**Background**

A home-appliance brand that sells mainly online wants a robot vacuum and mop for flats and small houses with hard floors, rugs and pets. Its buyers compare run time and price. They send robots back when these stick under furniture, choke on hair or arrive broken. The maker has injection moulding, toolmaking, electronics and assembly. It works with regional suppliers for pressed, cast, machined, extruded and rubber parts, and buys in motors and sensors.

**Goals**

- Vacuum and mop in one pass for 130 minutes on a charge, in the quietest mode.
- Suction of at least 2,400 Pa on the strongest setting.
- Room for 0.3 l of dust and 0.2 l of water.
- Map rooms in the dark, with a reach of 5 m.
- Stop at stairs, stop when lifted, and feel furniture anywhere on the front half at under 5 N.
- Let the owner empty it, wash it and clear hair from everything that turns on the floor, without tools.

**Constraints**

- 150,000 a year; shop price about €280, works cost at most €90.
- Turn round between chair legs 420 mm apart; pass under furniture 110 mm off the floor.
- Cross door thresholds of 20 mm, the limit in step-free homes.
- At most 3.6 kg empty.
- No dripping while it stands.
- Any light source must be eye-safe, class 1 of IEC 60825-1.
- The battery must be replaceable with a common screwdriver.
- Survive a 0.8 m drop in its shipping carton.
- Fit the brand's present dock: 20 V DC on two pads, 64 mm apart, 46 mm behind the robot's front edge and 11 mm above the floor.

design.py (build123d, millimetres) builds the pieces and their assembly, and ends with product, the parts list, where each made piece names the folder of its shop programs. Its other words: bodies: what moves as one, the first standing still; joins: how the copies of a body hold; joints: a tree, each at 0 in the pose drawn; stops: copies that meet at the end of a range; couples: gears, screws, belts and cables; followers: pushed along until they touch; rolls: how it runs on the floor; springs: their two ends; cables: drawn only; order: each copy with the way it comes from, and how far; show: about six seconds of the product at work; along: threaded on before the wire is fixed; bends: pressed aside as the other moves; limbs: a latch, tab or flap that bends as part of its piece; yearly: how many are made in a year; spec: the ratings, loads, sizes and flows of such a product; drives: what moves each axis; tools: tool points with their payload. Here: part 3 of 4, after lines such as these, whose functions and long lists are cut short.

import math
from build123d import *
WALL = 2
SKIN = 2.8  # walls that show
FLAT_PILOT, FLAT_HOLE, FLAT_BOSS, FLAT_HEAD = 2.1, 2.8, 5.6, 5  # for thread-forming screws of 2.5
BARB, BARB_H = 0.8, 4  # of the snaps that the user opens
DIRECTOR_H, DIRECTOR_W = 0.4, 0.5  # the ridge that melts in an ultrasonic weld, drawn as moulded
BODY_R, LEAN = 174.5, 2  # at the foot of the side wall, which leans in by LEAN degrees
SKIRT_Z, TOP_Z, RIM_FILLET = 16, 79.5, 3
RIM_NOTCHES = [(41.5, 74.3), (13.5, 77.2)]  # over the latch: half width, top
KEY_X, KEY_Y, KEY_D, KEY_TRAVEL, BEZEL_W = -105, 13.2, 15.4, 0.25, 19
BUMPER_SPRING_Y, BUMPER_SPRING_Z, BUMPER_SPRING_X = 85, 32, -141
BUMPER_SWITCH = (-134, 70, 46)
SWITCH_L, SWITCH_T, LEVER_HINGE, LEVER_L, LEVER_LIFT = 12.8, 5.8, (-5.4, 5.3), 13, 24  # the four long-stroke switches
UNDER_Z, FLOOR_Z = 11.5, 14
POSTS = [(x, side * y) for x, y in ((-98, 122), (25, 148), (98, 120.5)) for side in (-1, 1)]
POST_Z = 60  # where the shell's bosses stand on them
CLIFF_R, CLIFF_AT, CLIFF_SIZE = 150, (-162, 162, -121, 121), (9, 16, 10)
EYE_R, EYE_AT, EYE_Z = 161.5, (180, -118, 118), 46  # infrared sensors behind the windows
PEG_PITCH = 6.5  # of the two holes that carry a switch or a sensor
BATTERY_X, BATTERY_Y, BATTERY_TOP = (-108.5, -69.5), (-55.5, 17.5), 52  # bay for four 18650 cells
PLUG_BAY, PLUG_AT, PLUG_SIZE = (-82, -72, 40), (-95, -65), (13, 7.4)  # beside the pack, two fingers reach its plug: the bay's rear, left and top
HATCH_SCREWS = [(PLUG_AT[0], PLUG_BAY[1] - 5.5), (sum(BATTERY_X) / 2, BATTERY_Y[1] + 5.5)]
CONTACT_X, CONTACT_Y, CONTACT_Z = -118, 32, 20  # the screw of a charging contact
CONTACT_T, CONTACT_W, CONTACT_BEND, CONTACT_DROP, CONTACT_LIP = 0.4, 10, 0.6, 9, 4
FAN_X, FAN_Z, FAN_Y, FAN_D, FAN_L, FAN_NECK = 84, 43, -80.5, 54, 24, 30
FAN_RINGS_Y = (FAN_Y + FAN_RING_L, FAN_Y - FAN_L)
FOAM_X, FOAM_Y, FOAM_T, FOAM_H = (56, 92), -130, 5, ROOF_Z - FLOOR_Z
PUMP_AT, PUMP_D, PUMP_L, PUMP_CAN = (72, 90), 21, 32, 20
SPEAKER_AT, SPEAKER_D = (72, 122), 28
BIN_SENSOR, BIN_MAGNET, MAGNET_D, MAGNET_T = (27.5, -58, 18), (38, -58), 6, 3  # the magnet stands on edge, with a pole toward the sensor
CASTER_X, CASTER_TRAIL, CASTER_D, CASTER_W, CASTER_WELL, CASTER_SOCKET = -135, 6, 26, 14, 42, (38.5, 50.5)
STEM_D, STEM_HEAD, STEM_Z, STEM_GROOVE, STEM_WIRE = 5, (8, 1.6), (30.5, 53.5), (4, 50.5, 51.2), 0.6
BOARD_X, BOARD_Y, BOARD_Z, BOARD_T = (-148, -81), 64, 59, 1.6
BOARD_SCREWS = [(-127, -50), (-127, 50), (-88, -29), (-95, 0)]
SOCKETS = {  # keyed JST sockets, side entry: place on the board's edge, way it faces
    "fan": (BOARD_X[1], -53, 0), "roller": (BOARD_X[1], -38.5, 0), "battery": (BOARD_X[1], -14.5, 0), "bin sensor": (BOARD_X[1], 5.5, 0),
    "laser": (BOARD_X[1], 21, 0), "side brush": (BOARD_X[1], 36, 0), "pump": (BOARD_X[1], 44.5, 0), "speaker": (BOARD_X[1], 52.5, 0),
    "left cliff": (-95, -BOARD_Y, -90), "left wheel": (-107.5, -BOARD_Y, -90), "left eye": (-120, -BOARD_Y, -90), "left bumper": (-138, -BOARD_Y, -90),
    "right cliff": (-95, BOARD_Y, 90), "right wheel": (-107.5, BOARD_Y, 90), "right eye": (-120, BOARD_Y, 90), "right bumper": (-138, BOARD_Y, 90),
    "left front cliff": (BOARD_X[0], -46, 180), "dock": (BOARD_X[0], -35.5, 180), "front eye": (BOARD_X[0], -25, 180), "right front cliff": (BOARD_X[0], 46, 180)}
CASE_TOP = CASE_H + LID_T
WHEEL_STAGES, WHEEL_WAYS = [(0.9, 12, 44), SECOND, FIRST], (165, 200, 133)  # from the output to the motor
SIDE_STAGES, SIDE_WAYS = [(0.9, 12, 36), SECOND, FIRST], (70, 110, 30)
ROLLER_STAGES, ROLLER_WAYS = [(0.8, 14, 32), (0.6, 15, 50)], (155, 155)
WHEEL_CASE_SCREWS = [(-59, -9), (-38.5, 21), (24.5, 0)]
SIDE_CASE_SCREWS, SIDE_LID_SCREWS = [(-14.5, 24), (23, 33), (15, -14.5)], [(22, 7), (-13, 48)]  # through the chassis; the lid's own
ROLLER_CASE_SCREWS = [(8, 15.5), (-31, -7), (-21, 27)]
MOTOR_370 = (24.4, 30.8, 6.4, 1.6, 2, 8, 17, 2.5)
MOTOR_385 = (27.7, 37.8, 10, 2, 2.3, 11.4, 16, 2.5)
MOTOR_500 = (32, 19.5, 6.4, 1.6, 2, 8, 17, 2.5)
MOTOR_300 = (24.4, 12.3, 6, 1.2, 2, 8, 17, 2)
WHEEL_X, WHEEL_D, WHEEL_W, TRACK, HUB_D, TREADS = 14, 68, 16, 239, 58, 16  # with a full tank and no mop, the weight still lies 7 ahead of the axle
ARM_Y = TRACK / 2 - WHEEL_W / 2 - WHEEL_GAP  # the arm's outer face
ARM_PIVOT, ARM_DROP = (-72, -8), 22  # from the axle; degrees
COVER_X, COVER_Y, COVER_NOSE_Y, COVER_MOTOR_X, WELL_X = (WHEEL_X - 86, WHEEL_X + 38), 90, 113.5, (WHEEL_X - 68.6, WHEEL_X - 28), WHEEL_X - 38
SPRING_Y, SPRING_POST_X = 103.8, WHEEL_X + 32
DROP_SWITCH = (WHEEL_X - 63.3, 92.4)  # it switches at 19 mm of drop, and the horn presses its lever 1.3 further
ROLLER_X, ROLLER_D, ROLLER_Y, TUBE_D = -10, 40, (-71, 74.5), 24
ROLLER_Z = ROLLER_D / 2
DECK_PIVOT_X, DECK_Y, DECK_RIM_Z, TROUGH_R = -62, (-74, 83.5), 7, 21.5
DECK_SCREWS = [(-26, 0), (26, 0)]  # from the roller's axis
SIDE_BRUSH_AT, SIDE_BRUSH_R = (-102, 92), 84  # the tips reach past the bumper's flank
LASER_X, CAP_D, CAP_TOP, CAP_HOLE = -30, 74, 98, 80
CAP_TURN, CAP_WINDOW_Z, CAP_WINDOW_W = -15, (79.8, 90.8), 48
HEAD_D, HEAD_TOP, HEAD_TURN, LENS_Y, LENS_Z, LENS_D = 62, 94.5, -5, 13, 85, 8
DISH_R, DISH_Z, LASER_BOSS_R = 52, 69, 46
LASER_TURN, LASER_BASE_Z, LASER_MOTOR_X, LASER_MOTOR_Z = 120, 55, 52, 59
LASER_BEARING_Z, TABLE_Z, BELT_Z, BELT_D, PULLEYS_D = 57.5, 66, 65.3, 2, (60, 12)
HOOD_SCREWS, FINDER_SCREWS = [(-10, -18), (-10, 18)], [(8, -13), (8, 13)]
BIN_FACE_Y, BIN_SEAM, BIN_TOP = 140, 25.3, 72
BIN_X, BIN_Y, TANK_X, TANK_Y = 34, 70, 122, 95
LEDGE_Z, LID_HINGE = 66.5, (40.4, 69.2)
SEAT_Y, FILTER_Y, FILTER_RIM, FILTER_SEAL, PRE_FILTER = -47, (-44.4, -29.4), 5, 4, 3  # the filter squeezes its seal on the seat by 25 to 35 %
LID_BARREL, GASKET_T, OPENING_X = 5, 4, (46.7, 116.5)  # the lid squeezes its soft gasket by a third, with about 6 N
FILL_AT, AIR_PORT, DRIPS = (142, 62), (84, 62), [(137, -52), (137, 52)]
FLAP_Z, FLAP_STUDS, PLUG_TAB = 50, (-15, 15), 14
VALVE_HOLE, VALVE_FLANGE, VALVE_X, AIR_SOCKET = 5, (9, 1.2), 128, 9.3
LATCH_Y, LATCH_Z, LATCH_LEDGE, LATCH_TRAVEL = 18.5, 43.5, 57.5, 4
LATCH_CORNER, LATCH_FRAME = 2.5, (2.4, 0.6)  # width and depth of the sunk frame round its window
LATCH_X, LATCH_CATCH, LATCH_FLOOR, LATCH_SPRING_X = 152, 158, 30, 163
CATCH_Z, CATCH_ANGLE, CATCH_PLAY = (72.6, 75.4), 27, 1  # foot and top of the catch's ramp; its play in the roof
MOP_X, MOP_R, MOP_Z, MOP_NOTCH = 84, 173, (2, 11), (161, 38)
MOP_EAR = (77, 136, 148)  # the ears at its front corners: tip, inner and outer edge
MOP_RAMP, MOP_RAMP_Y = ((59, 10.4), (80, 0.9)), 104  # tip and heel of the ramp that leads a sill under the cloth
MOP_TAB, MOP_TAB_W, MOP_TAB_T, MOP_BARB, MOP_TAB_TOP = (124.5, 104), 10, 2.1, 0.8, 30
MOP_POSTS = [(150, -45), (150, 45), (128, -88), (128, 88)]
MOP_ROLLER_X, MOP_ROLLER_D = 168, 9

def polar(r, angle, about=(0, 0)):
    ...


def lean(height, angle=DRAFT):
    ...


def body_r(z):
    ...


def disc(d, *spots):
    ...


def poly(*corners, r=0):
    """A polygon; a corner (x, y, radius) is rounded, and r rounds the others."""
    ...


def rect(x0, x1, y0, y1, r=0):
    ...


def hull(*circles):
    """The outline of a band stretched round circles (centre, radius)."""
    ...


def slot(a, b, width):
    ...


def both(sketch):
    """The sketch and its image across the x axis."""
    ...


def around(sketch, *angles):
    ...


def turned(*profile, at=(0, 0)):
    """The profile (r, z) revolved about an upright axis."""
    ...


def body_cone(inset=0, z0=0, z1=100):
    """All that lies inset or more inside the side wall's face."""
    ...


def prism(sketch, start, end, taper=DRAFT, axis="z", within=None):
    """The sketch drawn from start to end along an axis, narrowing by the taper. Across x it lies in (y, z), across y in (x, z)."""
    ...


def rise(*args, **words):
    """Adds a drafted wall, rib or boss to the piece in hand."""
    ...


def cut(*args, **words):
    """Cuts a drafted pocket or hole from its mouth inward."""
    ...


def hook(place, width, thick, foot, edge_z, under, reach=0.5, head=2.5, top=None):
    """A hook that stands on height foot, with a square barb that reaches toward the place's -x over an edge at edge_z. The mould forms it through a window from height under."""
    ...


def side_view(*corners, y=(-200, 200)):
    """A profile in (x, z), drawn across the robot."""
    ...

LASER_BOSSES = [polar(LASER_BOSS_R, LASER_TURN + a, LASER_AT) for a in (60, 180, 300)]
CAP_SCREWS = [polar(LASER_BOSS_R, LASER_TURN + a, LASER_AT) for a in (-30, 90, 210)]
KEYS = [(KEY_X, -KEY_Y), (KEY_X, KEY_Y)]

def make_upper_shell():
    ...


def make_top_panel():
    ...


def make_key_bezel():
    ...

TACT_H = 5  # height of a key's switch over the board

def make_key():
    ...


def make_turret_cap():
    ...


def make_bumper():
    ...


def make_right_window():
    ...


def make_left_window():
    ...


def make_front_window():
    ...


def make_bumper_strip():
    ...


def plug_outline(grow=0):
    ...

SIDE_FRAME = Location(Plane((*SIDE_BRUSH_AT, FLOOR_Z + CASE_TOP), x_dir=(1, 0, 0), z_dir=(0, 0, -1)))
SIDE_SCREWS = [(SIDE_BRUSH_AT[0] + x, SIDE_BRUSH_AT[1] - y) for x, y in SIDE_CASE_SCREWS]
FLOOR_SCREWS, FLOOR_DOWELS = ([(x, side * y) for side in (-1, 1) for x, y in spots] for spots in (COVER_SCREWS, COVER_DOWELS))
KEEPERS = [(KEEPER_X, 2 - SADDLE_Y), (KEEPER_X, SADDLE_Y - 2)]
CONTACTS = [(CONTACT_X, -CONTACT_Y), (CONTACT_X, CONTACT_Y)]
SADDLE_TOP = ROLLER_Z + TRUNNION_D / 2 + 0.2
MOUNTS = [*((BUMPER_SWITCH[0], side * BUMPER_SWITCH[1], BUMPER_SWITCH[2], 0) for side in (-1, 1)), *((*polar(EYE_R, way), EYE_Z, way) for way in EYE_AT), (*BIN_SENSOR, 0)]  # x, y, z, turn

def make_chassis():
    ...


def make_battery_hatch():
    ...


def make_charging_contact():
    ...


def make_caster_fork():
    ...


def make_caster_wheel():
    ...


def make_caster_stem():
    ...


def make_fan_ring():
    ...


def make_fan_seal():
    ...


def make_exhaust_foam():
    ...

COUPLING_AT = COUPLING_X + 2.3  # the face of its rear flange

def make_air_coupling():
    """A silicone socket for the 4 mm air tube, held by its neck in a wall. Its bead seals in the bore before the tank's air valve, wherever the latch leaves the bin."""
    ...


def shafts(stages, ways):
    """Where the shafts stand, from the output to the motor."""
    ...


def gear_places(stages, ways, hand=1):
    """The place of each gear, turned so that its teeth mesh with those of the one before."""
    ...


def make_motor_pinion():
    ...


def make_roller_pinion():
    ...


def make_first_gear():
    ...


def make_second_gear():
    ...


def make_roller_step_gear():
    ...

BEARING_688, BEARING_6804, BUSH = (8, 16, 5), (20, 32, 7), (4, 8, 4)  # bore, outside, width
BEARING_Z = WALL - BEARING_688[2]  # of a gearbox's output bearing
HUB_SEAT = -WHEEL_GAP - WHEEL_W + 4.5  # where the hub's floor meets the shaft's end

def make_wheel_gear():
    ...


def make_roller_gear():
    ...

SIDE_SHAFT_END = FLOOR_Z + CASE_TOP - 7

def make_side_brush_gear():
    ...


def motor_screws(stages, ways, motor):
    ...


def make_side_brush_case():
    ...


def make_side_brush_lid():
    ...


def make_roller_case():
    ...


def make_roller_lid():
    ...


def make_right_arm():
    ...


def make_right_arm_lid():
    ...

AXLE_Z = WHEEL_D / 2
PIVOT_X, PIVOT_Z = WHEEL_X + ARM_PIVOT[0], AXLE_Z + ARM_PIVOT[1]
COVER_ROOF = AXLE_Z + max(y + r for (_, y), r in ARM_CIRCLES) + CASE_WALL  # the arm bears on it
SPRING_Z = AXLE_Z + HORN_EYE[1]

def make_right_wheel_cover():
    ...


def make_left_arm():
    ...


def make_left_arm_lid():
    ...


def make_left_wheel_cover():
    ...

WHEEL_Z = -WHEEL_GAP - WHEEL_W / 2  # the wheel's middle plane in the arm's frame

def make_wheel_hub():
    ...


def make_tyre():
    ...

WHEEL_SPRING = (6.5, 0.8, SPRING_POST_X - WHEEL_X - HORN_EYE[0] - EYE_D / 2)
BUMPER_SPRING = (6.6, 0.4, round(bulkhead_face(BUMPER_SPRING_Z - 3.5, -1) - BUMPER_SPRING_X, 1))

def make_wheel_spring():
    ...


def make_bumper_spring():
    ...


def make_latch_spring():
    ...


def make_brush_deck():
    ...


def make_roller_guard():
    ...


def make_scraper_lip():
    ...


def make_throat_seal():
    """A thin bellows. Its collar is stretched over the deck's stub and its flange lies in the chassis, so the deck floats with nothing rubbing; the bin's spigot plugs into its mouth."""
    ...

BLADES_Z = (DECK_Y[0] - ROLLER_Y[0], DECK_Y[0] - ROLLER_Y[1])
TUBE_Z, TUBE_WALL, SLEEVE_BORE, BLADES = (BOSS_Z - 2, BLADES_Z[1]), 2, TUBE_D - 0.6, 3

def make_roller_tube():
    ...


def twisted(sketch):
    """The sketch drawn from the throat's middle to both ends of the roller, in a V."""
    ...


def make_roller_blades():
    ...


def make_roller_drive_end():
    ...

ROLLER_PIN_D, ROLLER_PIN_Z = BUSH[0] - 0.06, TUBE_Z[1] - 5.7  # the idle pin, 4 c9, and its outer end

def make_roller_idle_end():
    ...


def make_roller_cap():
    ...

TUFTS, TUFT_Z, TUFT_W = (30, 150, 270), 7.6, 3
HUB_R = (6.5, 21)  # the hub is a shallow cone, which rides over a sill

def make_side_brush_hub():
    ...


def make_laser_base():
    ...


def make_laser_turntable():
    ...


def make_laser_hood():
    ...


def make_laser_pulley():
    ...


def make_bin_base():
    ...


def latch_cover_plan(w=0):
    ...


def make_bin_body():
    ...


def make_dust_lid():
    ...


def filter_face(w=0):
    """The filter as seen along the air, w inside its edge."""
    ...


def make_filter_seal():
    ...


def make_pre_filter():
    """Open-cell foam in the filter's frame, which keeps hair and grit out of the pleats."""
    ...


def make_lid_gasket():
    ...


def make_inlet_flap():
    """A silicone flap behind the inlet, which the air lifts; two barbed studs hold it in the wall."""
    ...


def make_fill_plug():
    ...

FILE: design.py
def make_latch():
    top, face = BIN_TOP - WALL, prism(disc(2 * (body_r(LATCH_LEDGE) + 0.2)), 0, 100, 0)
    outline = poly((-LATCH_Y, LATCH_Z, LATCH_CORNER), (LATCH_Y, LATCH_Z, LATCH_CORNER), (LATCH_Y, top), (-LATCH_Y, top))
    with BuildPart() as latch:
        rise(outline, LATCH_CATCH, 180, axis="x", within=face)
        rise(outline, LATCH_CATCH, LATCH_X, axis="x")
        rise(rect(-LATCH_Y - 3, LATCH_Y + 3, LATCH_Z + 3, top - 1), LATCH_CATCH, LATCH_CATCH - 3, 0, "x")  # runs in the well's grooves
        ramp = side_view((LATCH_X, 60), (LATCH_X + 10, 60), (LATCH_X + 10, CATCH_Z[0] + lean(10, CATCH_ANGLE)), (LATCH_X, CATCH_Z[0]))
        rise(rect(-6, 6, top - 1, CATCH_Z[1]), LATCH_CATCH, LATCH_X, axis="x", within=ramp)  # the catch
        rise(Sketch() + [rect(side * 3.3, side * 4.7, LATCH_Z - 1.5, LATCH_Z + 0.5) for side in (-1, 1)], LATCH_CATCH, LATCH_SPRING_X + 3, axis="x")  # the spring's seat
        cut(rect(-LATCH_Y + WALL, LATCH_Y - WALL, LATCH_LEDGE, top - WALL, 1), 180, LATCH_X + WALL, axis="x")
        cut(rect(-LATCH_Y - 1, LATCH_Y + 1, LATCH_LEDGE, top + 1), 180, body_r(top) - 3, 0, "x")
        cut(rect(-LATCH_Y + WALL, LATCH_Y - WALL, LATCH_Z + WALL, LATCH_LEDGE - WALL, 1), LATCH_X, 170, axis="x")
    return latch.part


def make_latch_cover():
    roof = BIN_TOP - WALL
    with BuildPart() as cover:
        rise(latch_cover_plan(), roof, BIN_TOP, 0, within=body_cone())
        for half, top in ((LATCH_Y + 6, RIM_NOTCHES[0][1]), (RIM_NOTCHES[1][0] - 0.4, RIM_NOTCHES[1][1])):
            rise((disc(2 * body_r(BIN_TOP) - 0.2) - disc(2 * body_r(BIN_TOP) - 5.4)) & rect(150, 180, -half, half), BIN_TOP, top - 0.3, 1)
        cut(rect(LATCH_X - 0.3, LATCH_CATCH + 0.3, -6.4, 6.4), roof, BIN_TOP, 0)
        rise((latch_cover_plan(-0.9) - latch_cover_plan(-0.9 - DIRECTOR_W)) & rect(LATCH_X - 4, 168, -40, 40), roof, roof - DIRECTOR_H, 30)  # it welds to the well's ledge
    return cover.part


def mop_plan(w=0):
    """The mop seen from above, w inside its edge, with the notch at the rear."""
    x, y = MOP_NOTCH
    with BuildSketch() as plan:
        add((disc(2 * (MOP_R - w)) & rect(MOP_X + w, 200, -200, 200)) - poly((x - w, -y + 4 - w), (180, -y - 4 - w), (180, y + 4 + w), (x - w, y - 4 + w)))
        fillet(plan.vertices().group_by(Axis.X)[0], 4 - w)
        fillet(plan.vertices().group_by(Axis.X)[-1], 8 - w)
    return plan.sketch


def mop_ears():
    return both(poly((MOP_X + 2, MOP_EAR[1]), (MOP_EAR[0], MOP_EAR[1] + 2, 1.5), (MOP_EAR[0], MOP_EAR[2] + 1, 1.5), (MOP_X + 2, MOP_EAR[2])))


def make_mop_plate():
    (z0, z1), (tab_x, tab_y), (tip, heel) = MOP_Z, MOP_TAB, MOP_RAMP
    floor, notch_x, ear_y = z0 + WALL, MOP_NOTCH[0], MOP_EAR[2] - 4
    with BuildPart() as plate:
        rise(mop_plan(), z0, z1, LEAN)
        fillet(plate.edges().group_by(Axis.Z)[-1], 0.8)
        rise(mop_ears(), z1 - 2.5, z1, 0)
        rise(both(rect(MOP_EAR[0] - 1, MOP_X + 2, ear_y - 1.2, ear_y + 1.2)), z1 - 2.5, z0, within=side_view((MOP_EAR[0] + 0.3, z1 - 2.5), (MOP_X + 2, z1 - 2.5), (MOP_X + 2, z0 + 0.6), (MOP_X + 0.3, z0 + 0.6)))
        # the ramp under the chassis, whose heel shields the cloth's edge, and its ribs
        add(side_view((tip[0], z1), tip, heel, (MOP_X - 1.1, heel[1]), (MOP_X - 1.1, z0), (MOP_X + 1, z0), (MOP_X + 1, floor), (heel[0] - 2, floor), (tip[0] + 4.3, z1), y=(-MOP_RAMP_Y, MOP_RAMP_Y)))
        rise(both(Sketch() + [rect(tip[0], MOP_X + 1, y - 0.8, y + 0.8) for y in (20, 60, 100)]), z0, z1 - 0.5, within=side_view((tip[0] + 1.5, z1), (heel[0], z0), (MOP_X + 2, z0), (MOP_X + 2, z1)))
        cut(mop_plan(SKIN), z1, floor)
        # the roller's fork, with a web and a rib on each side
        rise(poly((notch_x - 1, -30), (MOP_ROLLER_X - 1.5, -22), (MOP_ROLLER_X - 1.5, 22), (notch_x - 1, 30)), z0, floor + 0.5, 0)
        rise(both(slot((notch_x - 0.5, 24), (MOP_ROLLER_X - 2.6, 6), 1.8)), floor, z1 - 3)
        rise(rect(notch_x - 1, MOP_R, -6, 6, 1), z0, z1)
        cut(rect(notch_x + 1.5, MOP_R + 1, -3.6, 3.6), z0, z1 - 1.4)
        cut(rect(MOP_ROLLER_X, MOP_R + 1, -3.5, 3.5), z1 - 1.4, z1, 0)
        # ribs, trays under the drip valves, posts, and two hooks that let go only when they are pressed
        rise(rect(104, 105.4, -138, 138) + both(rect(MOP_X + 1, 160, 19.3, 20.7) + rect(MOP_X + 1, 155, 73.3, 74.7)), floor, z1 - 2, within=prism(mop_plan(1), 0, z1, 0))
        cut(disc(2, *[(x, y * side) for x in (115, 126, 137) for y in (32, 47, 62) for side in (-1, 1)]), floor, z0, 0)
        rise(disc(6, *MOP_POSTS) - disc(3, *MOP_POSTS), floor, SKIRT_Z - 6)
        rise(disc(5.8, *MOP_POSTS) - disc(3.2, *MOP_POSTS), SKIRT_Z - 6, SKIRT_Z)
        for side in (-1, 1):
            hook(Pos(tab_x, side * tab_y), MOP_TAB_W, MOP_TAB_T, floor, SKIRT_Z + WALL + 0.1, z0, MOP_BARB, BARB_H + 0.5, MOP_TAB_TOP)
            cut(disc(1.98, (MOP_ROLLER_X, MOP_ROLLER_D / 2)), side * 6.2, side * 3.2, 0, "y")
    return plate.part


def make_mop_roller():
    r = MOP_ROLLER_D / 2
    with BuildPart() as roller:
        add(turned((0, -3), (r - 0.3, -3, 1), (r, 0), (r - 0.3, 3, 1), (0, 3)))
        for side in (-1, 1):
            cut(disc(2.2), side * 3, 0)
    return roller.part


def make_mop_cloth():
    with BuildPart() as cloth:
        rise(mop_plan(-0.8), 0, MOP_Z[0] + 0.5, 0)  # the plate presses its pile down by 0.5
    return cloth.part


# ---------------------------------------------------------------- bought parts

def barrel(d, z0, z1, bore=0):
    rise(disc(d) - disc(bore) if bore else disc(d), z0, z1, 0)


def cross_recess(top, size):
    cut(rect(-size / 2, size / 2, -0.3, 0.3) + rect(-0.3, 0.3, -size / 2, size / 2), top, top - size / 3, 0)


def make_pan_screw(d, length, head, high, point=True, flange=0):
    tip = [(0.3, -length), (d / 2, 0.8 * d - length)] if point else [(d / 2 - 0.3, -length), (d / 2, 0.3 - length)]
    with BuildPart() as screw:
        add(turned((0, -length), *tip, (d / 2, 0), (head / 2, 0), (head / 2, high, 0.45 * high), (0, high)))
        if flange:
            barrel(flange, 0, 0.8)
        cross_recess(high, d)
    return screw.part


def make_flat_screw(length):
    with BuildPart() as screw:
        add(turned((0, -length), (0.8, -length), (1.25, 1 - length), (1.25, -1.35), (FLAT_HEAD / 2, -0.1), (0, -0.1)))
        cross_recess(-0.1, 2.5)
    return screw.part


def make_pin(d, length):
    with BuildPart() as pin:
        barrel(d, 0, length)
        chamfer(pin.edges().filter_by(GeomType.CIRCLE), 0.2)
    return pin.part


def make_ring(d, bore, length):
    with BuildPart() as ring:
        barrel(d, 0, length, bore)
    return ring.part


def make_inner_ring(bore, outside, width):
    return make_ring(bore + 0.32 * (outside - bore), bore, width)


def make_outer_ring(bore, outside, width):
    with BuildPart() as ring:
        barrel(outside, 0, width, outside - 0.3 * (outside - bore))
        barrel(outside - 0.5, 0.3, width - 0.3, bore + 0.32 * (outside - bore) + 0.1)  # shields
    return ring.part


def make_stem_clip():
    """An open ring of spring wire, which sinks into the stem's groove when the caster is pushed in or pulled out for washing."""
    with BuildPart() as clip:
        revolve(Plane.XZ * disc(STEM_WIRE, (STEM_D / 2 + 0.05, 0)), Axis.Z, 295)
    return clip.part


def make_battery_socket():
    """It snaps into the ceiling of the plug's bay, which lies from z = 0 to WALL."""
    x = PLUG_SIZE[0] / 2
    with BuildPart() as body:
        rise(plug_outline(), -8, 9, 0)
        rise(rect(-x - 1.5, x + 1.5, -2, 2), WALL, WALL + 1.2, 0)
        for side in (-1, 1):
            add(side_view((side * (x - 0.1), -0.05), (side * (x + 0.6), -0.05), (side * (x - 0.1), -4), y=(-2, 2)))
        cut(plug_outline(-1), -8, -1, 0)
    return body.part


def make_battery_plug():
    with BuildPart() as body:
        rise(plug_outline(-0.98), -8, -1.5, 0)
        rise(plug_outline(-0.3), -8, -15, 0)
    return body.part


def make_motor(motor, encoder=False):
    can, length, boss, boss_h, shaft, _, apart, thread = motor
    with BuildPart() as body:
        add(turned((0, -length), (can / 2 - 0.4, -length), (can / 2 - 0.4, 3 - length), (can / 2, 3 - length), (can / 2, 0, 0.9), (0, 0)))
        barrel(boss, 0, boss_h)
        if encoder:  # a board with the Hall sensor and the plug
            barrel(can - 1, -length, -length - 1.2)
            rise(rect(-2, 2, 7, 8.5) + rect(-5, 5, -11, -7.5), -length - 1.2, -length - 4.6, 0)
        else:
            rise(rect(-0.35 * can, -0.35 * can + 0.4, -1.2, 1.2) + rect(0.35 * can - 0.4, 0.35 * can, -1.2, 1.2), -length, -length - 2.5, 0)  # terminals
        cut(disc(shaft + 0.04), boss_h, -length - 2, 0)
        cut(disc(thread, (-apart / 2, 0), (apart / 2, 0)), 0, -4, 0)
    return body.part


def make_motor_shaft(motor, encoder=False):
    _, length, _, _, shaft, out, _, _ = motor
    with BuildPart() as rotor:
        barrel(shaft, out, -length - 2 * encoder)
        if encoder:
            barrel(12, -length - 1.8, -length - 4.4)  # eight-pole magnet
    return rotor.part


def make_blower_housing():
    r, neck = FAN_D / 2, FAN_NECK / 2
    with BuildPart() as housing:
        add(turned((neck - 1.5, -7), (neck, -7), (neck, 0), (r, 0, 4), (r, FAN_L), (neck, FAN_L), (neck, FAN_L + 10, 1), (0, FAN_L + 10), (0, 12.5), (r - 6, 12.5), (r - 6, FAN_L - 1.5),
                   (r - 1.5, FAN_L - 1.5), (r - 1.5, 1.5, 2.5), (neck - 1.5, 1.5)))
        cut(disc(FAN_D - 3) - disc(FAN_D - 12) - around(rect(0, r, -0.8, 0.8), *range(0, 360, 40)), FAN_L, FAN_L - 1.5, 0)  # outlet, between the diffuser's vanes
        cut(disc(3.04), 12.5, FAN_L + 6, 0)
    return housing.part


def make_blower_impeller():
    vane = poly(polar(9, 0), polar(16, 28), polar(23, 48), polar(23, 50.5), polar(16, 32), polar(9, 7))
    with BuildPart() as impeller:
        barrel(47, 10.5, 11.7)
        rise(around(vane, *range(0, 360, 40)), 10.5, 3.2, 0)
        barrel(47, 2.2, 3.2, FAN_NECK - 4)
        barrel(8, 10.5, 5)
        barrel(3, 11.7, FAN_L + 5.8)
    return impeller.part


def make_pump():
    with BuildPart() as pump:
        barrel(PUMP_D, 0, PUMP_CAN)
        rise(rect(-9.5, 9.5, -9.5, 9.5, 4), PUMP_CAN, PUMP_L, 0)
        barrel(3, PUMP_L, PUMP_L + 5, 1.5)
    return pump.part


def make_duckbill_valve():
    shank, rim, high = VALVE_HOLE / 2 + 0.15, VALVE_FLANGE[0] / 2, VALVE_FLANGE[1]
    with BuildPart() as valve:
        add(turned((0.5, -6), (1.6, -6), (shank + 0.35, -2.6), (shank + 0.35, -2.1), (shank, -2.1), (shank, 0), (rim, 0), (rim, high), (1.4, high), (1.2, -3)))
    return valve.part


def make_speaker():
    r = SPEAKER_D / 2
    with BuildPart() as speaker:
        add(turned((0, 1.4), (r - 2, 0.6), (r - 2, 0), (r, 0), (r, 1.6), (r - 3, 3.2), (6.75, 3.2), (6.75, 5), (0, 5)))
    return speaker.part


def make_battery():
    cell, long = 18.4, 65
    with BuildPart() as pack:
        rise(disc(cell, *[(x * 9.15, (2 + z) * 9.15 + 0.05) for x in (-1, 1) for z in (-1, 1)]) + rect(-9.15, 9.15, 9.2, 27.5), -long / 2, long / 2, 0, "y")
        for side in (-1, 1):  # end caps; one holds the protection board
            rise(rect(-18.6, 18.6, 0, 36.8, 6), side * long / 2, side * (long / 2 + 3), 0, "y")
    return pack.part


def make_switch_case():
    with BuildPart() as case:
        rise(rect(-SWITCH_L / 2, SWITCH_L / 2, -1.5, 5, 0.4) - disc(2, (-PEG_PITCH / 2, 0), (PEG_PITCH / 2, 0)), 0, SWITCH_T, 0)
        cut(disc(1.3, LEVER_HINGE) + rect(-3.4, -0.2, 1.9, 5), 1.8, SWITCH_T - 1.8, 0)
        rise(Sketch() + [rect(x - 0.25, x + 0.25, -5, -1.5) for x in (-5.08, 0, 5.08)], 2.3, 3.5, 0)  # terminals
    return case.part


def make_switch_lever():
    with BuildPart() as lever:
        rise(Location((*LEVER_HINGE, 0), LEVER_LIFT) * (disc(1.2) + rect(0, LEVER_L, -0.15, 0.15)) + poly((-2.3, 4), (-0.7, 4), (-0.7, 7.4), (-2.3, 6.7)), 1.9, SWITCH_T - 1.9, 0)
    return lever.part


def make_tact_switch():
    with BuildPart() as body:
        rise(rect(-3, 3, -3, 3), 0, 3.5, 0)
        rise(both(rect(-4.5, 4.5, 1.9, 2.6)), 0, 0.3, 0)
        cut(disc(3.7), 3.5, 2.45, 0)
    return body.part


def make_tact_button():
    with BuildPart() as button:
        barrel(3.5, 2.7, TACT_H)
    return button.part


def make_cliff_sensor():
    deep, wide, high = CLIFF_SIZE
    with BuildPart() as sensor:
        rise(rect(-deep / 2, deep / 2, -wide / 2, wide / 2), 0, high, 0)
        rise(disc(5, (0, -3.6), (0, 3.6)), 0, -2, 0)  # emitter and receiver
    return sensor.part


def make_peg_sensor(lenses=True):
    with BuildPart() as sensor:
        rise(rect(-6, 2.4, -7, 7, 1), 0, 10, 0)
        cut(disc(2, (0, -PEG_PITCH / 2)), 0, 3.5, 0)
        cut(disc(2.2, (0, PEG_PITCH / 2)), 0, SWITCH_T, 0)
        cut(disc(4.2, (0, PEG_PITCH / 2)), 10, SWITCH_T, 0)
        if lenses:
            rise(disc(4, (-3, 6), (3, 6)), 2.4, 3.2, 0, "x")
    return sensor.part


def make_range_finder():
    z = TABLE_Z + WALL
    with BuildPart() as finder:
        rise(rect(0, 14, -19, 19, 2), z, LENS_Z + 5, 0)
        rise(rect(-3, 0, -13, 13), z + 3, LENS_Z + 6, 0)  # its board
        rise(disc(LENS_D + 1, (-LENS_Y, LENS_Z), (LENS_Y, LENS_Z)), 14, 27, 0, "x", within=prism(disc(PULLEYS_D[0] - BELT_D - 1), z, HEAD_TOP, 0))  # laser and lens
        cut(disc(FLAT_PILOT, *FINDER_SCREWS), z, z + 9, 0)
    return finder.part


def make_light_gate():
    with BuildPart() as gate:
        rise(rect(-26.4, -21.6, -3, 3), 0, 5.5, 0)
        cut(rect(-25.2, -22.6, -3, 3), 5.5, 2, 0)
    return gate.part


def make_belt():
    big, small = PULLEYS_D[0] / 2, PULLEYS_D[1] / 2
    path = hull(((0, 0), big), ((LASER_MOTOR_X, 0), small)).wire()
    with BuildPart() as belt:
        with BuildSketch(Plane(path @ 0, z_dir=path % 0)):
            Circle(BELT_D / 2)
        sweep(path=path)
    return belt.part


def make_filter():
    (y0, y1), x0, x1, middle = FILTER_Y, OPENING_X[0] + FILTER_RIM, OPENING_X[1] - FILTER_RIM, (sum(FILTER_Y) - PRE_FILTER) / 2
    pleats = [(x0 + k * (x1 - x0) / 24, middle + (4.5 if k % 2 else -4.5)) for k in range(25)]
    with BuildPart() as cartridge:
        rise(filter_face() - filter_face(FILTER_RIM), y0, y1, 0, "y")
        rise(poly(*[(x, y + 0.9) for x, y in pleats], *[(x, y - 0.9) for x, y in reversed(pleats)]), SKIRT_Z + WALL + FILTER_RIM, LEDGE_Z - FILTER_RIM, 0)
        rise(rect(x0 + 15, x1 - 15, middle - 1, middle + 1), LEDGE_Z, LID_HINGE[1] - 0.2, 0)  # a grip, by which the lid keeps it down
    return cartridge.part


def make_bristle_strip():
    r = TUBE_D / 2 + 1.5
    with BuildPart() as strip:
        twisted(poly(polar(r - 0.3, 53.8), polar(r + 2.2, 54.8), polar(ROLLER_D / 2, 55.5), polar(ROLLER_D / 2, 64.5), polar(r + 2.2, 65.2), polar(r - 0.3, 66.2)))
        cut(disc(ROLLER_D + 2), BLADES_Z[0] + 1, BLADES_Z[0] - 2, 0)  # clear of the drive's hexagon when the roller is drawn
    return strip.part


def make_tuft():
    (root, rim), tip, knee = HUB_R, SIDE_BRUSH_R, SIDE_BRUSH_R - 20
    side = poly((root, TUFT_Z), (rim, TUFT_Z), (knee, 0), (tip, 0), (tip, 1), (knee, 1.6), (rim, TUFT_Z + 2.8), (root, TUFT_Z + 2.8))
    with BuildPart() as tuft:
        rise(both(poly((root, 0), (tip, 0), (tip - 0.1, 3.5), (rim + 1, TUFT_W / 2), (root, TUFT_W / 2))), 0, UNDER_Z, 0, within=prism(side, -4, 4, 0, "y"))
    return tuft.part


def make_main_board():
    with BuildPart() as board:
        rise(rect(*BOARD_X, -BOARD_Y, BOARD_Y, 2) - disc(3.2, *BOARD_SCREWS), 0, BOARD_T, 0)
    return board.part


# ---------------------------------------------------------------- places

SIDES = (-1, 1)  # left, right
FLIP = Rot(180, 0, 0)
ROLLER_FRAME = Location(Plane((ROLLER_X, DECK_Y[0], ROLLER_Z), x_dir=(1, 0, 0), z_dir=(0, -1, 0)))
FAN_FRAME = Location(Plane((FAN_X, FAN_Y, FAN_Z), x_dir=(1, 0, 0), z_dir=(0, -1, 0)))
LASER_FRAME, HEAD_FRAME = Location((LASER_X, 0, 0), LASER_TURN), Location((LASER_X, 0, 0), HEAD_TURN)
LASER_MOTOR = LASER_FRAME * Location((LASER_MOTOR_X, 0, LASER_MOTOR_Z), 90)


def along(way, x, y, z):
    """A place whose z axis points that way."""
    return Location(Plane((x, y, z), x_dir=(0, 1, 0) if way[0] else (1, 0, 0), z_dir=way))


def arm_frame(side):
    return along((0, -side, 0), WHEEL_X, side * ARM_Y, AXLE_Z)


def switch_place(x, y, z, x_dir, side):
    """The left switches lie upside down."""
    return Location(Plane((x, side * y, z + SWITCH_T * (side < 0)), x_dir=x_dir, z_dir=(0, 0, side)))


class Gearbox:
    """The places of a gearbox's gears, pins, motor and screws in the robot."""

    def __init__(self, frame, stages, ways, motor, screws, hand=1):
        at = lambda spots, z: [frame * Pos(x, hand * y, z) for x, y in spots]
        self.frame, self.stages = frame, stages
        self.gears = [frame * place for place in gear_places(stages, ways, hand)]
        self.pins = at(shafts(stages, ways)[1:-1], 0)
        self.motor = at(shafts(stages, ways)[-1:], 0)[0] * Rot(0, 0, hand * ways[-1] + 90)
        self.motor_screws = at(motor_screws(stages, ways, motor), WALL)
        self.lid_screws = at(screws, CASE_TOP)


ARMS = [Gearbox(arm_frame(side), WHEEL_STAGES, WHEEL_WAYS, MOTOR_370, WHEEL_CASE_SCREWS, side) for side in SIDES]
ROLLER_BOX = Gearbox(ROLLER_FRAME, ROLLER_STAGES, ROLLER_WAYS, MOTOR_385, ROLLER_CASE_SCREWS)
SIDE_BOX = Gearbox(SIDE_FRAME, SIDE_STAGES, SIDE_WAYS, MOTOR_500, SIDE_LID_SCREWS)
SWITCHES = [switch_place(*DROP_SWITCH, COVER_ROOF + WALL, (1, 0, 0), side) for side in SIDES] + [switch_place(*BUMPER_SWITCH, (0, side, 0), side) for side in SIDES]

if __name__ == "__main__":
    pan_long, pan_short = make_pan_screw(2.9, 9.5, 5.5, 2.4), make_pan_screw(2.5, 7, 5, 2.1)
    motor_screw, laser_motor_screw = make_pan_screw(2.5, 5, 5, 2.1, point=False), make_pan_screw(2, 4, 4, 1.6, point=False)
    keeper, flat_screw, long_flat_screw = make_pan_screw(2.9, 8, 5.5, 2.4, flange=12), make_flat_screw(9), make_flat_screw(13)
    small_screw = make_pan_screw(2, 10, 3.6, 1.5)
    gear_pin, pivot_pin, lid_pin = make_pin(2, 14), make_pin(4, 24), make_pin(2, 8)
    inner_688, outer_688, bush = make_inner_ring(*BEARING_688), make_outer_ring(*BEARING_688), make_ring(BUSH[1], BUSH[0], BUSH[2])
    wheel_motor, wheel_rotor = make_motor(MOTOR_370, encoder=True), make_motor_shaft(MOTOR_370, encoder=True)
    small_pinion, first_gear, second_gear, wheel_gear = make_motor_pinion(), make_first_gear(), make_second_gear(), make_wheel_gear()
    hub, tyre, wheel_spring, bumper_spring = make_wheel_hub(), make_tyre(), make_wheel_spring(), make_bumper_spring()
    switch_case, switch_lever, tact_switch, tact_button, key = make_switch_case(), make_switch_lever(), make_tact_switch(), make_tact_button(), make_key()
    cliff_sensor, eye, contact, fan_ring = make_cliff_sensor(), make_peg_sensor(), make_charging_contact(), make_fan_ring()
    bristles, tuft, valve = make_bristle_strip(), make_tuft(), make_duckbill_valve()
    caster, board_top = Pos(CASTER_X, 0, 0), BOARD_Z + BOARD_T

    assembly = Compound(children=[
        Pos() * make_chassis(),  # Chassis-1
        Pos() * make_upper_shell(),  # Upper shell-1
        Pos() * make_top_panel(),  # Top panel-1
        Pos(KEY_X, 0, 0) * make_key_bezel(),  # Key bezel-1
        *[Location((*spot, 0), 90 * side) * key for spot, side in zip(KEYS, SIDES)],  # Key
        Location((LASER_X, 0, 0), CAP_TURN) * make_turret_cap(),  # Turret cap-1
        Pos() * make_bumper(),  # Bumper-1
        Pos() * make_left_window(),  # Left window-1
        Pos() * make_right_window(),  # Right window-1
        Pos() * make_front_window(),  # Front window-1
        Pos() * make_bumper_strip(),  # Bumper strip-1
        *[along((1, 0, 0), BUMPER_SPRING_X, side * BUMPER_SPRING_Y, BUMPER_SPRING_Z) * bumper_spring for side in SIDES],  # Bumper spring
        *[place * switch_case for place in SWITCHES],  # Microswitch
        *[place * switch_lever for place in SWITCHES],  # Microswitch lever

        Pos() * make_left_wheel_cover(),  # Left wheel cover-1
        Pos() * make_right_wheel_cover(),  # Right wheel cover-1
        ARMS[0].frame * make_left_arm(),  # Left arm-1
        ARMS[1].frame * make_right_arm(),  # Right arm-1
        ARMS[0].frame * make_left_arm_lid(),  # Left arm lid-1
        ARMS[1].frame * make_right_arm_lid(),  # Right arm lid-1
        *[along((0, side, 0), PIVOT_X, side * (COVER_Y - 0.2), PIVOT_Z) * pivot_pin for side in SIDES],  # Pivot pin
        *[along((1, 0, 0), SPRING_POST_X - WHEEL_SPRING[2], side * SPRING_Y, SPRING_Z) * wheel_spring for side in SIDES],  # Wheel spring
        *[box.motor * wheel_motor for box in ARMS],  # Wheel motor
        *[box.gears[3] * wheel_rotor for box in ARMS],  # Wheel motor shaft
        *[box.gears[3] * small_pinion for box in (*ARMS, SIDE_BOX)],  # Motor pinion
        *[box.gears[2] * first_gear for box in (*ARMS, SIDE_BOX)],  # First gear
        *[box.gears[1] * second_gear for box in (*ARMS, SIDE_BOX)],  # Second gear
        *[box.frame * wheel_gear for box in ARMS],  # Wheel gear
        *[place * gear_pin for box in (*ARMS, SIDE_BOX, ROLLER_BOX) for place in box.pins],  # Gear pin
        *[box.frame * Pos(0, 0, BEARING_Z) * inner_688 for box in (*ARMS, ROLLER_BOX)],  # Output bearing inner ring
        *[box.frame * Pos(0, 0, BEARING_Z) * outer_688 for box in (*ARMS, ROLLER_BOX)],  # Output bearing outer ring
        *[box.frame * Pos(0, 0, CASE_TOP - BUSH[2]) * bush for box in ARMS],  # Bush
        *[box.frame * Pos(0, 0, WHEEL_Z) * hub for box in ARMS],  # Wheel hub
        *[box.frame * Pos(0, 0, WHEEL_Z) * tyre for box in ARMS],  # Tyre
        caster * make_caster_fork(),  # Caster fork-1
        caster * make_caster_stem(),  # Caster stem-1
        caster * Pos(0, 0, STEM_GROOVE[2] - STEM_WIRE / 2) * make_stem_clip(),  # Stem clip-1
        along((0, 1, 0), CASTER_X + CASTER_TRAIL, 0, CASTER_D / 2) * make_caster_wheel(),  # Caster wheel-1
        along((0, 1, 0), CASTER_X + CASTER_TRAIL, -10, CASTER_D / 2) * make_pin(3, 20),  # Caster axle-1

        Pos() * make_brush_deck(),  # Brush deck-1
        Pos() * make_roller_guard(),  # Roller guard-1
        along((0, -1, 0), 0, ROLLER_Y[1] + 2, 0) * make_scraper_lip(),  # Scraper lip-1
        along((1, 0, 0), 0, 0, 0) * make_throat_seal(),  # Throat seal-1
        ROLLER_FRAME * make_roller_case(),  # Roller gear case-1
        ROLLER_FRAME * make_roller_lid(),  # Roller gear lid-1
        ROLLER_BOX.motor * make_motor(MOTOR_385),  # Roller motor-1
        ROLLER_BOX.gears[2] * make_motor_shaft(MOTOR_385),  # Roller motor shaft-1
        ROLLER_BOX.gears[2] * make_roller_pinion(),  # Roller pinion-1
        ROLLER_BOX.gears[1] * make_roller_step_gear(),  # Roller step gear-1
        ROLLER_FRAME * make_roller_gear(),  # Roller gear-1
        ROLLER_FRAME * make_roller_tube(),  # Roller tube-1
        ROLLER_FRAME * make_roller_blades(),  # Roller blades-1
        *[ROLLER_FRAME * Rot(0, 0, 360 * k / BLADES) * bristles for k in range(BLADES)],  # Bristle strip
        ROLLER_FRAME * make_roller_drive_end(),  # Roller drive end-1
        ROLLER_FRAME * make_roller_idle_end(),  # Roller idle end-1
        ROLLER_FRAME * Pos(0, 0, ROLLER_PIN_Z) * make_pin(ROLLER_PIN_D, 12),  # Roller pin-1
        ROLLER_FRAME * make_roller_cap(),  # Roller cap-1
        ROLLER_FRAME * Pos(0, 0, TUBE_Z[1] - 2 - BUSH[2]) * bush,  # Bush-3
        SIDE_FRAME * make_side_brush_case(),  # Side brush gear case-1
        SIDE_FRAME * make_side_brush_lid(),  # Side brush gear lid-1
        SIDE_BOX.motor * make_motor(MOTOR_500),  # Side brush motor-1
        SIDE_BOX.gears[3] * make_motor_shaft(MOTOR_500),  # Side brush motor shaft-1
        SIDE_FRAME * make_side_brush_gear(),  # Side brush gear-1
        Pos(*SIDE_BRUSH_AT, 0) * make_side_brush_hub(),  # Side brush hub-1
        *[Location((*SIDE_BRUSH_AT, 0), turn) * tuft for turn in TUFTS],  # Bristle tuft

        FAN_FRAME * make_blower_housing(),  # Blower-1
        FAN_FRAME * make_blower_impeller(),  # Blower impeller-1
        *[along((0, -1, 0), FAN_X, y, FAN_Z) * fan_ring for y in FAN_RINGS_Y],  # Fan ring
        along((0, 1, 0), FAN_X, FAN_RINGS_Y[0], FAN_Z) * make_fan_seal(),  # Fan seal-1
        along((0, -1, 0), 0, FOAM_Y, 0) * make_exhaust_foam(),  # Exhaust foam-1
        Pos(*PUMP_AT, FLOOR_Z) * make_pump(),  # Air pump-1
        along((1, 0, 0), COUPLING_AT, *AIR_PORT) * make_air_coupling(),  # Air coupling-1
        Pos(*SPEAKER_AT, FLOOR_Z) * make_speaker(),  # Speaker-1
        Pos(sum(BATTERY_X) / 2, sum(BATTERY_Y) / 2, FLOOR_Z + 0.8) * make_battery(),  # Battery-1
        Pos(*PLUG_AT, PLUG_BAY[2]) * make_battery_socket(),  # Battery socket-1
        Pos(*PLUG_AT, PLUG_BAY[2]) * make_battery_plug(),  # Battery plug-1
        Pos() * make_battery_hatch(),  # Battery hatch-1
        *[Pos(*spot, CONTACT_Z) * contact for spot in CONTACTS],  # Charging contact
        Pos(0, 0, BOARD_Z) * make_main_board(),  # Main board-1
        *[Pos(*spot, board_top) * tact_switch for spot in KEYS],  # Key switch
        *[Pos(*spot, board_top) * tact_button for spot in KEYS],  # Key switch button
        *[Location((*polar(CLIFF_R, way), FLOOR_Z), way) * cliff_sensor for way in CLIFF_AT],  # Cliff sensor
        *[Location((*polar(EYE_R, way), EYE_Z), way) * eye for way in EYE_AT],  # Infrared sensor
        Pos(*BIN_SENSOR) * make_peg_sensor(lenses=False),  # Bin sensor-1

        LASER_FRAME * make_laser_base(),  # Laser base-1
        LASER_MOTOR * make_motor(MOTOR_300),  # Laser motor-1
        LASER_MOTOR * make_motor_shaft(MOTOR_300),  # Laser motor shaft-1
        LASER_FRAME * Pos(LASER_MOTOR_X, 0, BELT_Z) * make_laser_pulley(),  # Laser pulley-1
        LASER_FRAME * Pos(0, 0, BELT_Z) * make_belt(),  # Laser belt-1
        LASER_FRAME * Pos(0, 0, LASER_BEARING_Z) * make_inner_ring(*BEARING_6804),  # Laser bearing inner ring-1
        LASER_FRAME * Pos(0, 0, LASER_BEARING_Z) * make_outer_ring(*BEARING_6804),  # Laser bearing outer ring-1
        LASER_FRAME * Pos(0, 0, LASER_BASE_Z + WALL) * make_ring(14, 5, 4),  # Sending coil-1
        LASER_FRAME * Pos(0, 0, TABLE_Z - 4) * make_ring(14, 5, 4),  # Receiving coil-1
        LASER_FRAME * Pos(0, 0, LASER_BASE_Z + WALL) * make_light_gate(),  # Light gate-1
        HEAD_FRAME * make_laser_turntable(),  # Laser turntable-1
        HEAD_FRAME * make_laser_hood(),  # Laser hood-1
        HEAD_FRAME * make_range_finder(),  # Laser range finder-1

        Pos() * make_bin_body(),  # Bin body-1
        Pos() * make_bin_base(),  # Bin base-1
        Pos() * make_dust_lid(),  # Dust lid-1
        *[along((0, -side, 0), LID_HINGE[0], side * (BIN_Y - 0.4), LID_HINGE[1]) * lid_pin for side in SIDES],  # Lid pin
        Pos(0, 0, LEDGE_Z) * make_lid_gasket(),  # Lid gasket-1

        Pos() * make_filter(),  # Filter-1
        along((0, -1, 0), 0, FILTER_Y[0], 0) * make_filter_seal(),  # Filter seal-1
        along((0, -1, 0), 0, FILTER_Y[1], 0) * make_pre_filter(),  # Pre-filter-1
        along((1, 0, 0), BIN_X + WALL + 0.35, 0, FLAP_Z) * make_inlet_flap(),  # Inlet flap-1
        Pos(*FILL_AT, BIN_TOP - WALL) * make_fill_plug(),  # Fill plug-1
        *[Pos(*spot, SKIRT_Z + WALL) * valve for spot in DRIPS],  # Drip valve
        along((-1, 0, 0), VALVE_X, *AIR_PORT) * valve,  # Air valve-1
        along((1, 0, 0), *BIN_MAGNET, SKIRT_Z + WALL + MAGNET_D / 2) * make_pin(MAGNET_D, MAGNET_T),  # Bin magnet-1
        Pos() * make_latch(),  # Latch-1
        Pos(LATCH_SPRING_X, 0, LATCH_FLOOR) * make_latch_spring(),  # Latch spring-1
        Pos() * make_latch_cover(),  # Latch cover-1
        Pos() * make_mop_plate(),  # Mop plate-1
        Pos() * make_mop_cloth(),  # Mop cloth-1
        along((0, 1, 0), MOP_ROLLER_X, 0, MOP_ROLLER_D / 2) * make_mop_roller(),  # Mop roller-1
        along((0, 1, 0), MOP_ROLLER_X, -6, MOP_ROLLER_D / 2) * make_pin(2, 12),  # Mop roller pin-1

        *[Pos(*spot, POST_Z - WALL) * FLIP * pan_long for spot in POSTS],  # Shell screw
        *[Pos(*spot, LASER_BASE_Z) * FLIP * flat_screw for spot in LASER_BOSSES],  # Laser screw
        *[Pos(*spot, DISH_Z + 2 * WALL) * pan_long for spot in CAP_SCREWS],  # Cap screw
        *[Pos(*spot, board_top) * pan_short for spot in BOARD_SCREWS],  # Board screw
        *[Pos(*spot, CONTACT_Z + CONTACT_T) * pan_short for spot in CONTACTS],  # Contact screw
        *[Location((x, y, z + SWITCH_T), turn) * Pos(0, PEG_PITCH / 2) * small_screw for x, y, z, turn in MOUNTS],  # Sensor screw
        *[Pos(*spot, SADDLE_TOP) * keeper for spot in KEEPERS],  # Keeper screw
        *[place * motor_screw for box in (*ARMS, SIDE_BOX, ROLLER_BOX) for place in box.motor_screws],  # Motor screw
        *[LASER_MOTOR * Pos(side * MOTOR_300[6] / 2, 0, WALL) * laser_motor_screw for side in SIDES],  # Laser motor screw
        *[place * flat_screw for box in (*ARMS, ROLLER_BOX, SIDE_BOX) for place in box.lid_screws],  # Lid screw
        *[box.frame * Pos(0, 0, HUB_SEAT - 2.5) * FLIP * flat_screw for box in ARMS],  # Hub screw
        Pos(*SIDE_BRUSH_AT, FLOOR_Z + CASE_TOP - SIDE_SHAFT_END - 2.2) * FLIP * flat_screw,  # Hub screw-3
        *[Pos(*spot, UNDER_Z) * FLIP * flat_screw for spot in FLOOR_SCREWS],  # Cover screw
        *[Pos(*spot, UNDER_Z) * FLIP * flat_screw for spot in HATCH_SCREWS],  # Hatch screw
        *[ROLLER_FRAME * Pos(*spot, WALL) * flat_screw for spot in DECK_SCREWS],  # Deck screw
        *[HEAD_FRAME * Pos(*spot, TABLE_Z) * FLIP * flat_screw for spot in HOOD_SCREWS + FINDER_SCREWS],  # Turntable screw
        *[Pos(*spot, UNDER_Z) * FLIP * long_flat_screw for spot in SIDE_SCREWS],  # Side brush screw
    ])


# ---------------------------------------------------------------- product

UP, DOWN, REAR, FRONT, LEFT, RIGHT = (0, 0, 1), (0, 0, -1), (1, 0, 0), (-1, 0, 0), (0, -1, 0), (0, 1, 0)
WHITE, DARK, SMOKED, TEAL, PALE_BLUE = "#f3f3f1 plastic", "#26272a plastic", "#394349 plastic", "#008a9b plastic", "#a9cdee plastic"
ACETAL, NYLON, IVORY = "acetal (POM)", "PA6-GF30", "#ebe6d6 plastic"
DETECTOR = "long-stroke lever detector microswitch 12.8 x 5.8, 0.1 A, 0.3 N, switches after 1.4 of 4.4 mm, with solder tags"
POWER, SWITCHED, SENSED, PACK = ("red", "black"), ("green", "black"), ("red", "white", "black"), ("red",) * 3 + ("yellow",) + ("black",) * 3  # colours of the cores


def copies(name, *numbers):
    return [f"{name}-{n}" for n in numbers or (1,)]


def made(material, finish, *names, **more):
    return {name: {"folder": name.lower().replace(" ", "_").replace("-", "_"), "material": material, "finish": finish, **more} for name in names}


def bought(what, *names, **more):
    return {name: {"bought": what, **more} for name in names}


def own_thread(d, pitch, start, end):
    return [{"male": True, "d": d, "pitch": -pitch, "from": [0, 0, start], "to": [0, 0, end]}]


def motor_unit(name, what, motor, grams):
    holes = [{"male": False, "d": motor[7], "pitch": 0.45 if motor[7] > 2 else 0.4, "from": [side * motor[6] / 2, 0, 0], "to": [side * motor[6] / 2, 0, -4]} for side in SIDES]
    return bought(what, name, material="steel", finish="zinc steel", grams=grams, threads=holes) | bought(what, f"{name} shaft", material="steel", finish="steel")


def put(what, way=None, travel=60, **more):
    return {"put": what.split(", ") if isinstance(what, str) else what, **({"from": way, "travel": travel} if way else {}), **more}


def group(name, *steps):
    return {"group": name, "steps": steps}


def joint(name, kind, on, at, axis, **more):
    """A joint that moves the body of its own name."""
    return {"name": name, "type": kind, "on": on, "moves": name, "at": list(at), "axis": axis, **more}


def lead(d, colours, *points, tags=()):
    """Cores side by side through points (x, y, z) on the chassis, or (x, y, z, body); tags are the terminals at which they begin."""
    spots, body_of = [Vector(*p[:3]) for p in points], lambda p: (*p, "chassis")[3]
    ways = [((b - p).normalized() if b != p else Vector()) + ((p - a).normalized() if a != p else Vector()) for a, p, b in zip(spots[:1] + spots, spots, spots[1:] + spots[-1:])]
    ways, across = [way.normalized() for way in ways], []
    for way in reversed(ways):
        side = across[0] if across else way.cross(Vector(0.01, 0, 1))
        across.insert(0, (side - way * side.dot(way)).normalized())
    cores = []
    for k, colour in enumerate(colours):
        through = [[body_of(p), list(spot + side * (k - (len(colours) - 1) / 2) * (d + 0.1)), list(way)] for p, spot, side, way in zip(points, spots, across, ways)]
        if tags:
            through[0][1] = list(sorted(tags, key=lambda tag: Vector(tag).dot(across[1]))[k])
        cores.append({"d": d, "finish": f"{colour} rubber", "through": through})
    return cores


def terminals(place, motor):
    return [tuple((place * Pos(side * (0.35 * motor[0] - 0.2), 0, -motor[1] - 2.5)).position) for side in SIDES]


def tags(place):
    """A microswitch's common and normally open tags."""
    return [tuple((place * Pos(x, -5, SWITCH_T / 2)).position) for x in (-5.08, 0)]


def socket(name, aside=0):
    """The last two points of a cable, into its socket on the main board."""
    x, y, way = SOCKETS[name]
    return [(*polar(r, way, polar(aside, way + 90, (x, y))), BOARD_Z + BOARD_T + 2.5) for r in (3, 0.2)]


def service_loop(inward, aside):
    """The slack in a laser's lead, which lies over the brush deck, and its way into the socket."""
    bends = ((14, 50, 54, 180), (11, 70, 54, 220), (-5, 79, 54, 270), (-50, 77, 54, 280), (-72, 63, 52, 330), (-75, 42, 51.5, 0))
    return [(*polar(inward, way, (x, y)), z) for x, y, z, way in bends] + [(-71.5, 26 + aside / 2, 55.5), (-72.5, 21.5 + aside, 61.5), *socket("laser", aside)]


bodies, joints, couples, joins, stops, followers, springs, drives, modules, cables = {"chassis": ["Chassis-1"]}, [], [], [], [], [], [], [], [], []


def gear_train(name, box, on, axis, gears):
    """Hinges and couples of a gearbox whose output is the joint name; gears lists the copies on each shaft, from the output to the motor."""
    names = [name] + [f"{name} gear {k}" for k in range(1, len(box.stages))] + [f"{name} rotor"]
    for body, place, on_shaft in zip(names, box.gears, gears):
        bodies[body] = on_shaft
        joints.append(joint(body, "hinge", on, place.position, axis))
    for k, (_, small, large) in enumerate(box.stages):
        couples.append({"follows": names[k + 1], "drive": names[k], "ratio": -large / small, "between": [gears[k + 1][0], gears[k][0]]})


def switch_lever_joint(name, n, cam):
    place = SWITCHES[n - 1]
    bodies[name] = copies("Microswitch lever", n)
    joints.append(joint(name, "hinge", "chassis", (place * Pos(*LEVER_HINGE, SWITCH_T / 2)).position, (0, 0, -SIDES[(n - 1) % 2]), range=[0, LEVER_LIFT - 2]))
    followers.append({"joint": name, "between": [f"Microswitch lever-{n}", cam], "toward": -1})


for n, (side, hand) in enumerate(zip(SIDES, ("left", "right")), 1):
    arm, lid, cover = (f"{hand.title()} {piece}-1" for piece in ("arm", "arm lid", "wheel cover"))
    inward, outward, suspension = (0, -side, 0), (0, side, 0), f"{hand} suspension"
    pins, motor_screws_n, lid_screws = copies("Gear pin", 2 * n - 1, 2 * n), copies("Motor screw", 2 * n - 1, 2 * n), copies("Lid screw", 3 * n - 2, 3 * n - 1, 3 * n)
    bodies[suspension] = [arm, lid, f"Wheel motor-{n}", f"Output bearing outer ring-{n}", f"Bush-{n}", *pins, *motor_screws_n, *lid_screws]
    joints.append(joint(suspension, "hinge", "chassis", (PIVOT_X, side * ARM_Y, PIVOT_Z), RIGHT, range=[0, ARM_DROP], lifted=True))
    gear_train(f"{hand} wheel", ARMS[n - 1], suspension, RIGHT, [[f"{piece}-{n}" for piece in on_shaft] for on_shaft in (
        ("Wheel gear", "Output bearing inner ring", "Wheel hub", "Tyre", "Hub screw"), ("Second gear",), ("First gear",), ("Motor pinion", "Wheel motor shaft"))])
    switch_lever_joint(f"{hand} drop switch", n, arm)
    stops += [{"joint": suspension, "at": 0, "between": [lid, cover]}, {"joint": suspension, "at": ARM_DROP, "between": [arm, cover]}]
    springs += [{"copy": f"Wheel spring-{n}", "from": ["chassis", [SPRING_POST_X, side * SPRING_Y, SPRING_Z]], "to": [suspension, [SPRING_POST_X - WHEEL_SPRING[2], side * SPRING_Y, SPRING_Z]]},
                {"copy": f"Bumper spring-{n}", "from": ["chassis", [BUMPER_SPRING_X + BUMPER_SPRING[2], side * BUMPER_SPRING_Y, BUMPER_SPRING_Z]], "to": ["bumper", [BUMPER_SPRING_X, side * BUMPER_SPRING_Y, BUMPER_SPRING_Z]]}]
    drives.append({"joint": f"{hand} wheel", "by": [f"Wheel motor-{n}", f"Wheel motor shaft-{n}"], "rated": 0.15, "peak": 0.7, "speed": 505})
    joins += [[a, b, "press"] for a, b in [*((pin, arm) for pin in pins), (f"Output bearing outer ring-{n}", arm), (f"Bush-{n}", lid), (f"Output bearing inner ring-{n}", f"Wheel gear-{n}"),
                                           (f"Motor pinion-{n}", f"Wheel motor shaft-{n}"), (f"Pivot pin-{n}", cover)]]
    joins += [[f"Tyre-{n}", f"Wheel hub-{n}", "overmould"], [f"Microswitch-{n}", cover, "snap"]]
    modules += [
        group(f"{hand} lid", put(lid), put(f"Bush-{n}", outward)),
        group(f"{hand} wheel", put(f"Wheel hub-{n}"), put(f"Tyre-{n}", in_place="poured")),  # the tyre is injected round the hub in a second mould
        group(f"{hand} drive", put(arm), put(f"Wheel motor-{n}, Wheel motor shaft-{n}", outward), put(motor_screws_n, inward), put(f"Motor pinion-{n}", inward),
              put(f"Output bearing outer ring-{n}, Output bearing inner ring-{n}", inward), put(pins, inward), put(f"Wheel gear-{n}", inward), put(f"First gear-{n}", inward), put(f"Second gear-{n}", inward),
              put(f"@{hand} lid", inward), put(lid_screws, inward), put(f"@{hand} wheel", outward), put(f"Hub screw-{n}", outward)),
        group(f"{hand} module", put(cover), put(f"@{hand} drive", DOWN, 80), put(f"Pivot pin-{n}", inward), put(f"Microswitch-{n}, Microswitch lever-{n}", UP), put(f"Wheel spring-{n}", UP))]
    # each wheel's lead leaves its cover in a bow, which gives as the wheel drops
    mirrored = lambda *points: [(x, side * y, *rest) for x, y, *rest in points]
    cables += [
        *lead(1, POWER + ("orange", "yellow", "blue"), *mirrored((-46.8, 143, 53.2, suspension), (-43, 142, 60), (-44, 140, 66), (-52, 135, 69), (-80, 117, 67), (-104, 88, 64)), *socket(f"{hand} wheel"),
              tags=mirrored(*[(-46.8 + 0.8 * k, 143, 53.2 + 0.75 * k) for k in range(-2, 3)])),
        *lead(0.9, SWITCHED, *mirrored((-52, 87.4, 64.2), (-56, 81, 65), (-80, 78, 67), (-101, 74, 66)), *socket(f"{hand} wheel", -4 * side), tags=tags(SWITCHES[n - 1])),
        *lead(0.8, SENSED, *mirrored((*polar(CLIFF_R, CLIFF_AT[3]), 24.2), (-79, 127, 33), (-85, 117, 43), (-93, 88, 59)), *socket(f"{hand} cliff")),
        *lead(0.8, SENSED, *mirrored((*polar(EYE_R - 6.2, EYE_AT[2]), 52), (-76, 126, 54), (-92, 108, 58), (-115, 82, 62)), *socket(f"{hand} eye")),
        *lead(0.9, SWITCHED, *mirrored((-129, 67.5, 49), (-128, 61, 51), (-134, 61, 55), (-137, 69, 57), (-138, 72, 61.5)), *socket(f"{hand} bumper"), tags=tags(SWITCHES[n + 1])),
        *lead(0.8, SENSED, *mirrored((*polar(CLIFF_R, CLIFF_AT[1]), 24.2), (-144, 46, 38), (-153, 46, 53), (-155, 46, 60)), *socket(f"{hand} front cliff")),
        *lead(1.4, [POWER[side < 0]], *mirrored((CONTACT_X + 4, CONTACT_Y, 20.6), (-113.5, 32, 29), (-121, 30, 43), (-125, 14, 48)), (-131, -20 + 4 * side, 51), (-152, -33, 54), (-155, -35.5 + 2.5 * side, 60), *socket("dock", -2.5 * side))]

bodies |= {
    "bumper": ["Bumper-1", "Left window-1", "Right window-1", "Front window-1", "Bumper strip-1"],
    "caster": ["Caster fork-1", "Caster stem-1", "Stem clip-1", "Caster axle-1"],
    "caster wheel": ["Caster wheel-1"],
    "brush deck": ["Brush deck-1", "Roller guard-1", "Scraper lip-1", "Roller gear case-1", "Roller gear lid-1", "Roller motor-1", "Output bearing outer ring-3", "Gear pin-7", "Roller cap-1", "Bush-3",
                   *copies("Motor screw", 7, 8), *copies("Lid screw", 7, 8, 9), *copies("Deck screw", 1, 2)],
    "fan": ["Blower impeller-1"],
    "laser head": ["Laser turntable-1", "Laser hood-1", "Laser range finder-1", "Receiving coil-1", "Laser bearing inner ring-1", *copies("Turntable screw", 1, 2, 3, 4)],
    "laser rotor": ["Laser motor shaft-1", "Laser pulley-1"],
    "bin": ["Bin body-1", "Bin base-1", "Lid gasket-1", "Filter-1", "Filter seal-1", "Pre-filter-1", "Inlet flap-1", "Fill plug-1", *copies("Drip valve", 1, 2), "Air valve-1", "Bin magnet-1", "Latch cover-1", "Latch spring-1", "Mop plate-1", "Mop cloth-1", "Mop roller pin-1"],
    "latch": ["Latch-1"],
    "dust lid": ["Dust lid-1", *copies("Lid pin", 1, 2)],
    "mop roller": ["Mop roller-1"],
    "start key": ["Key-1", "Key switch button-1"],
    "dock key": ["Key-2", "Key switch button-2"]}
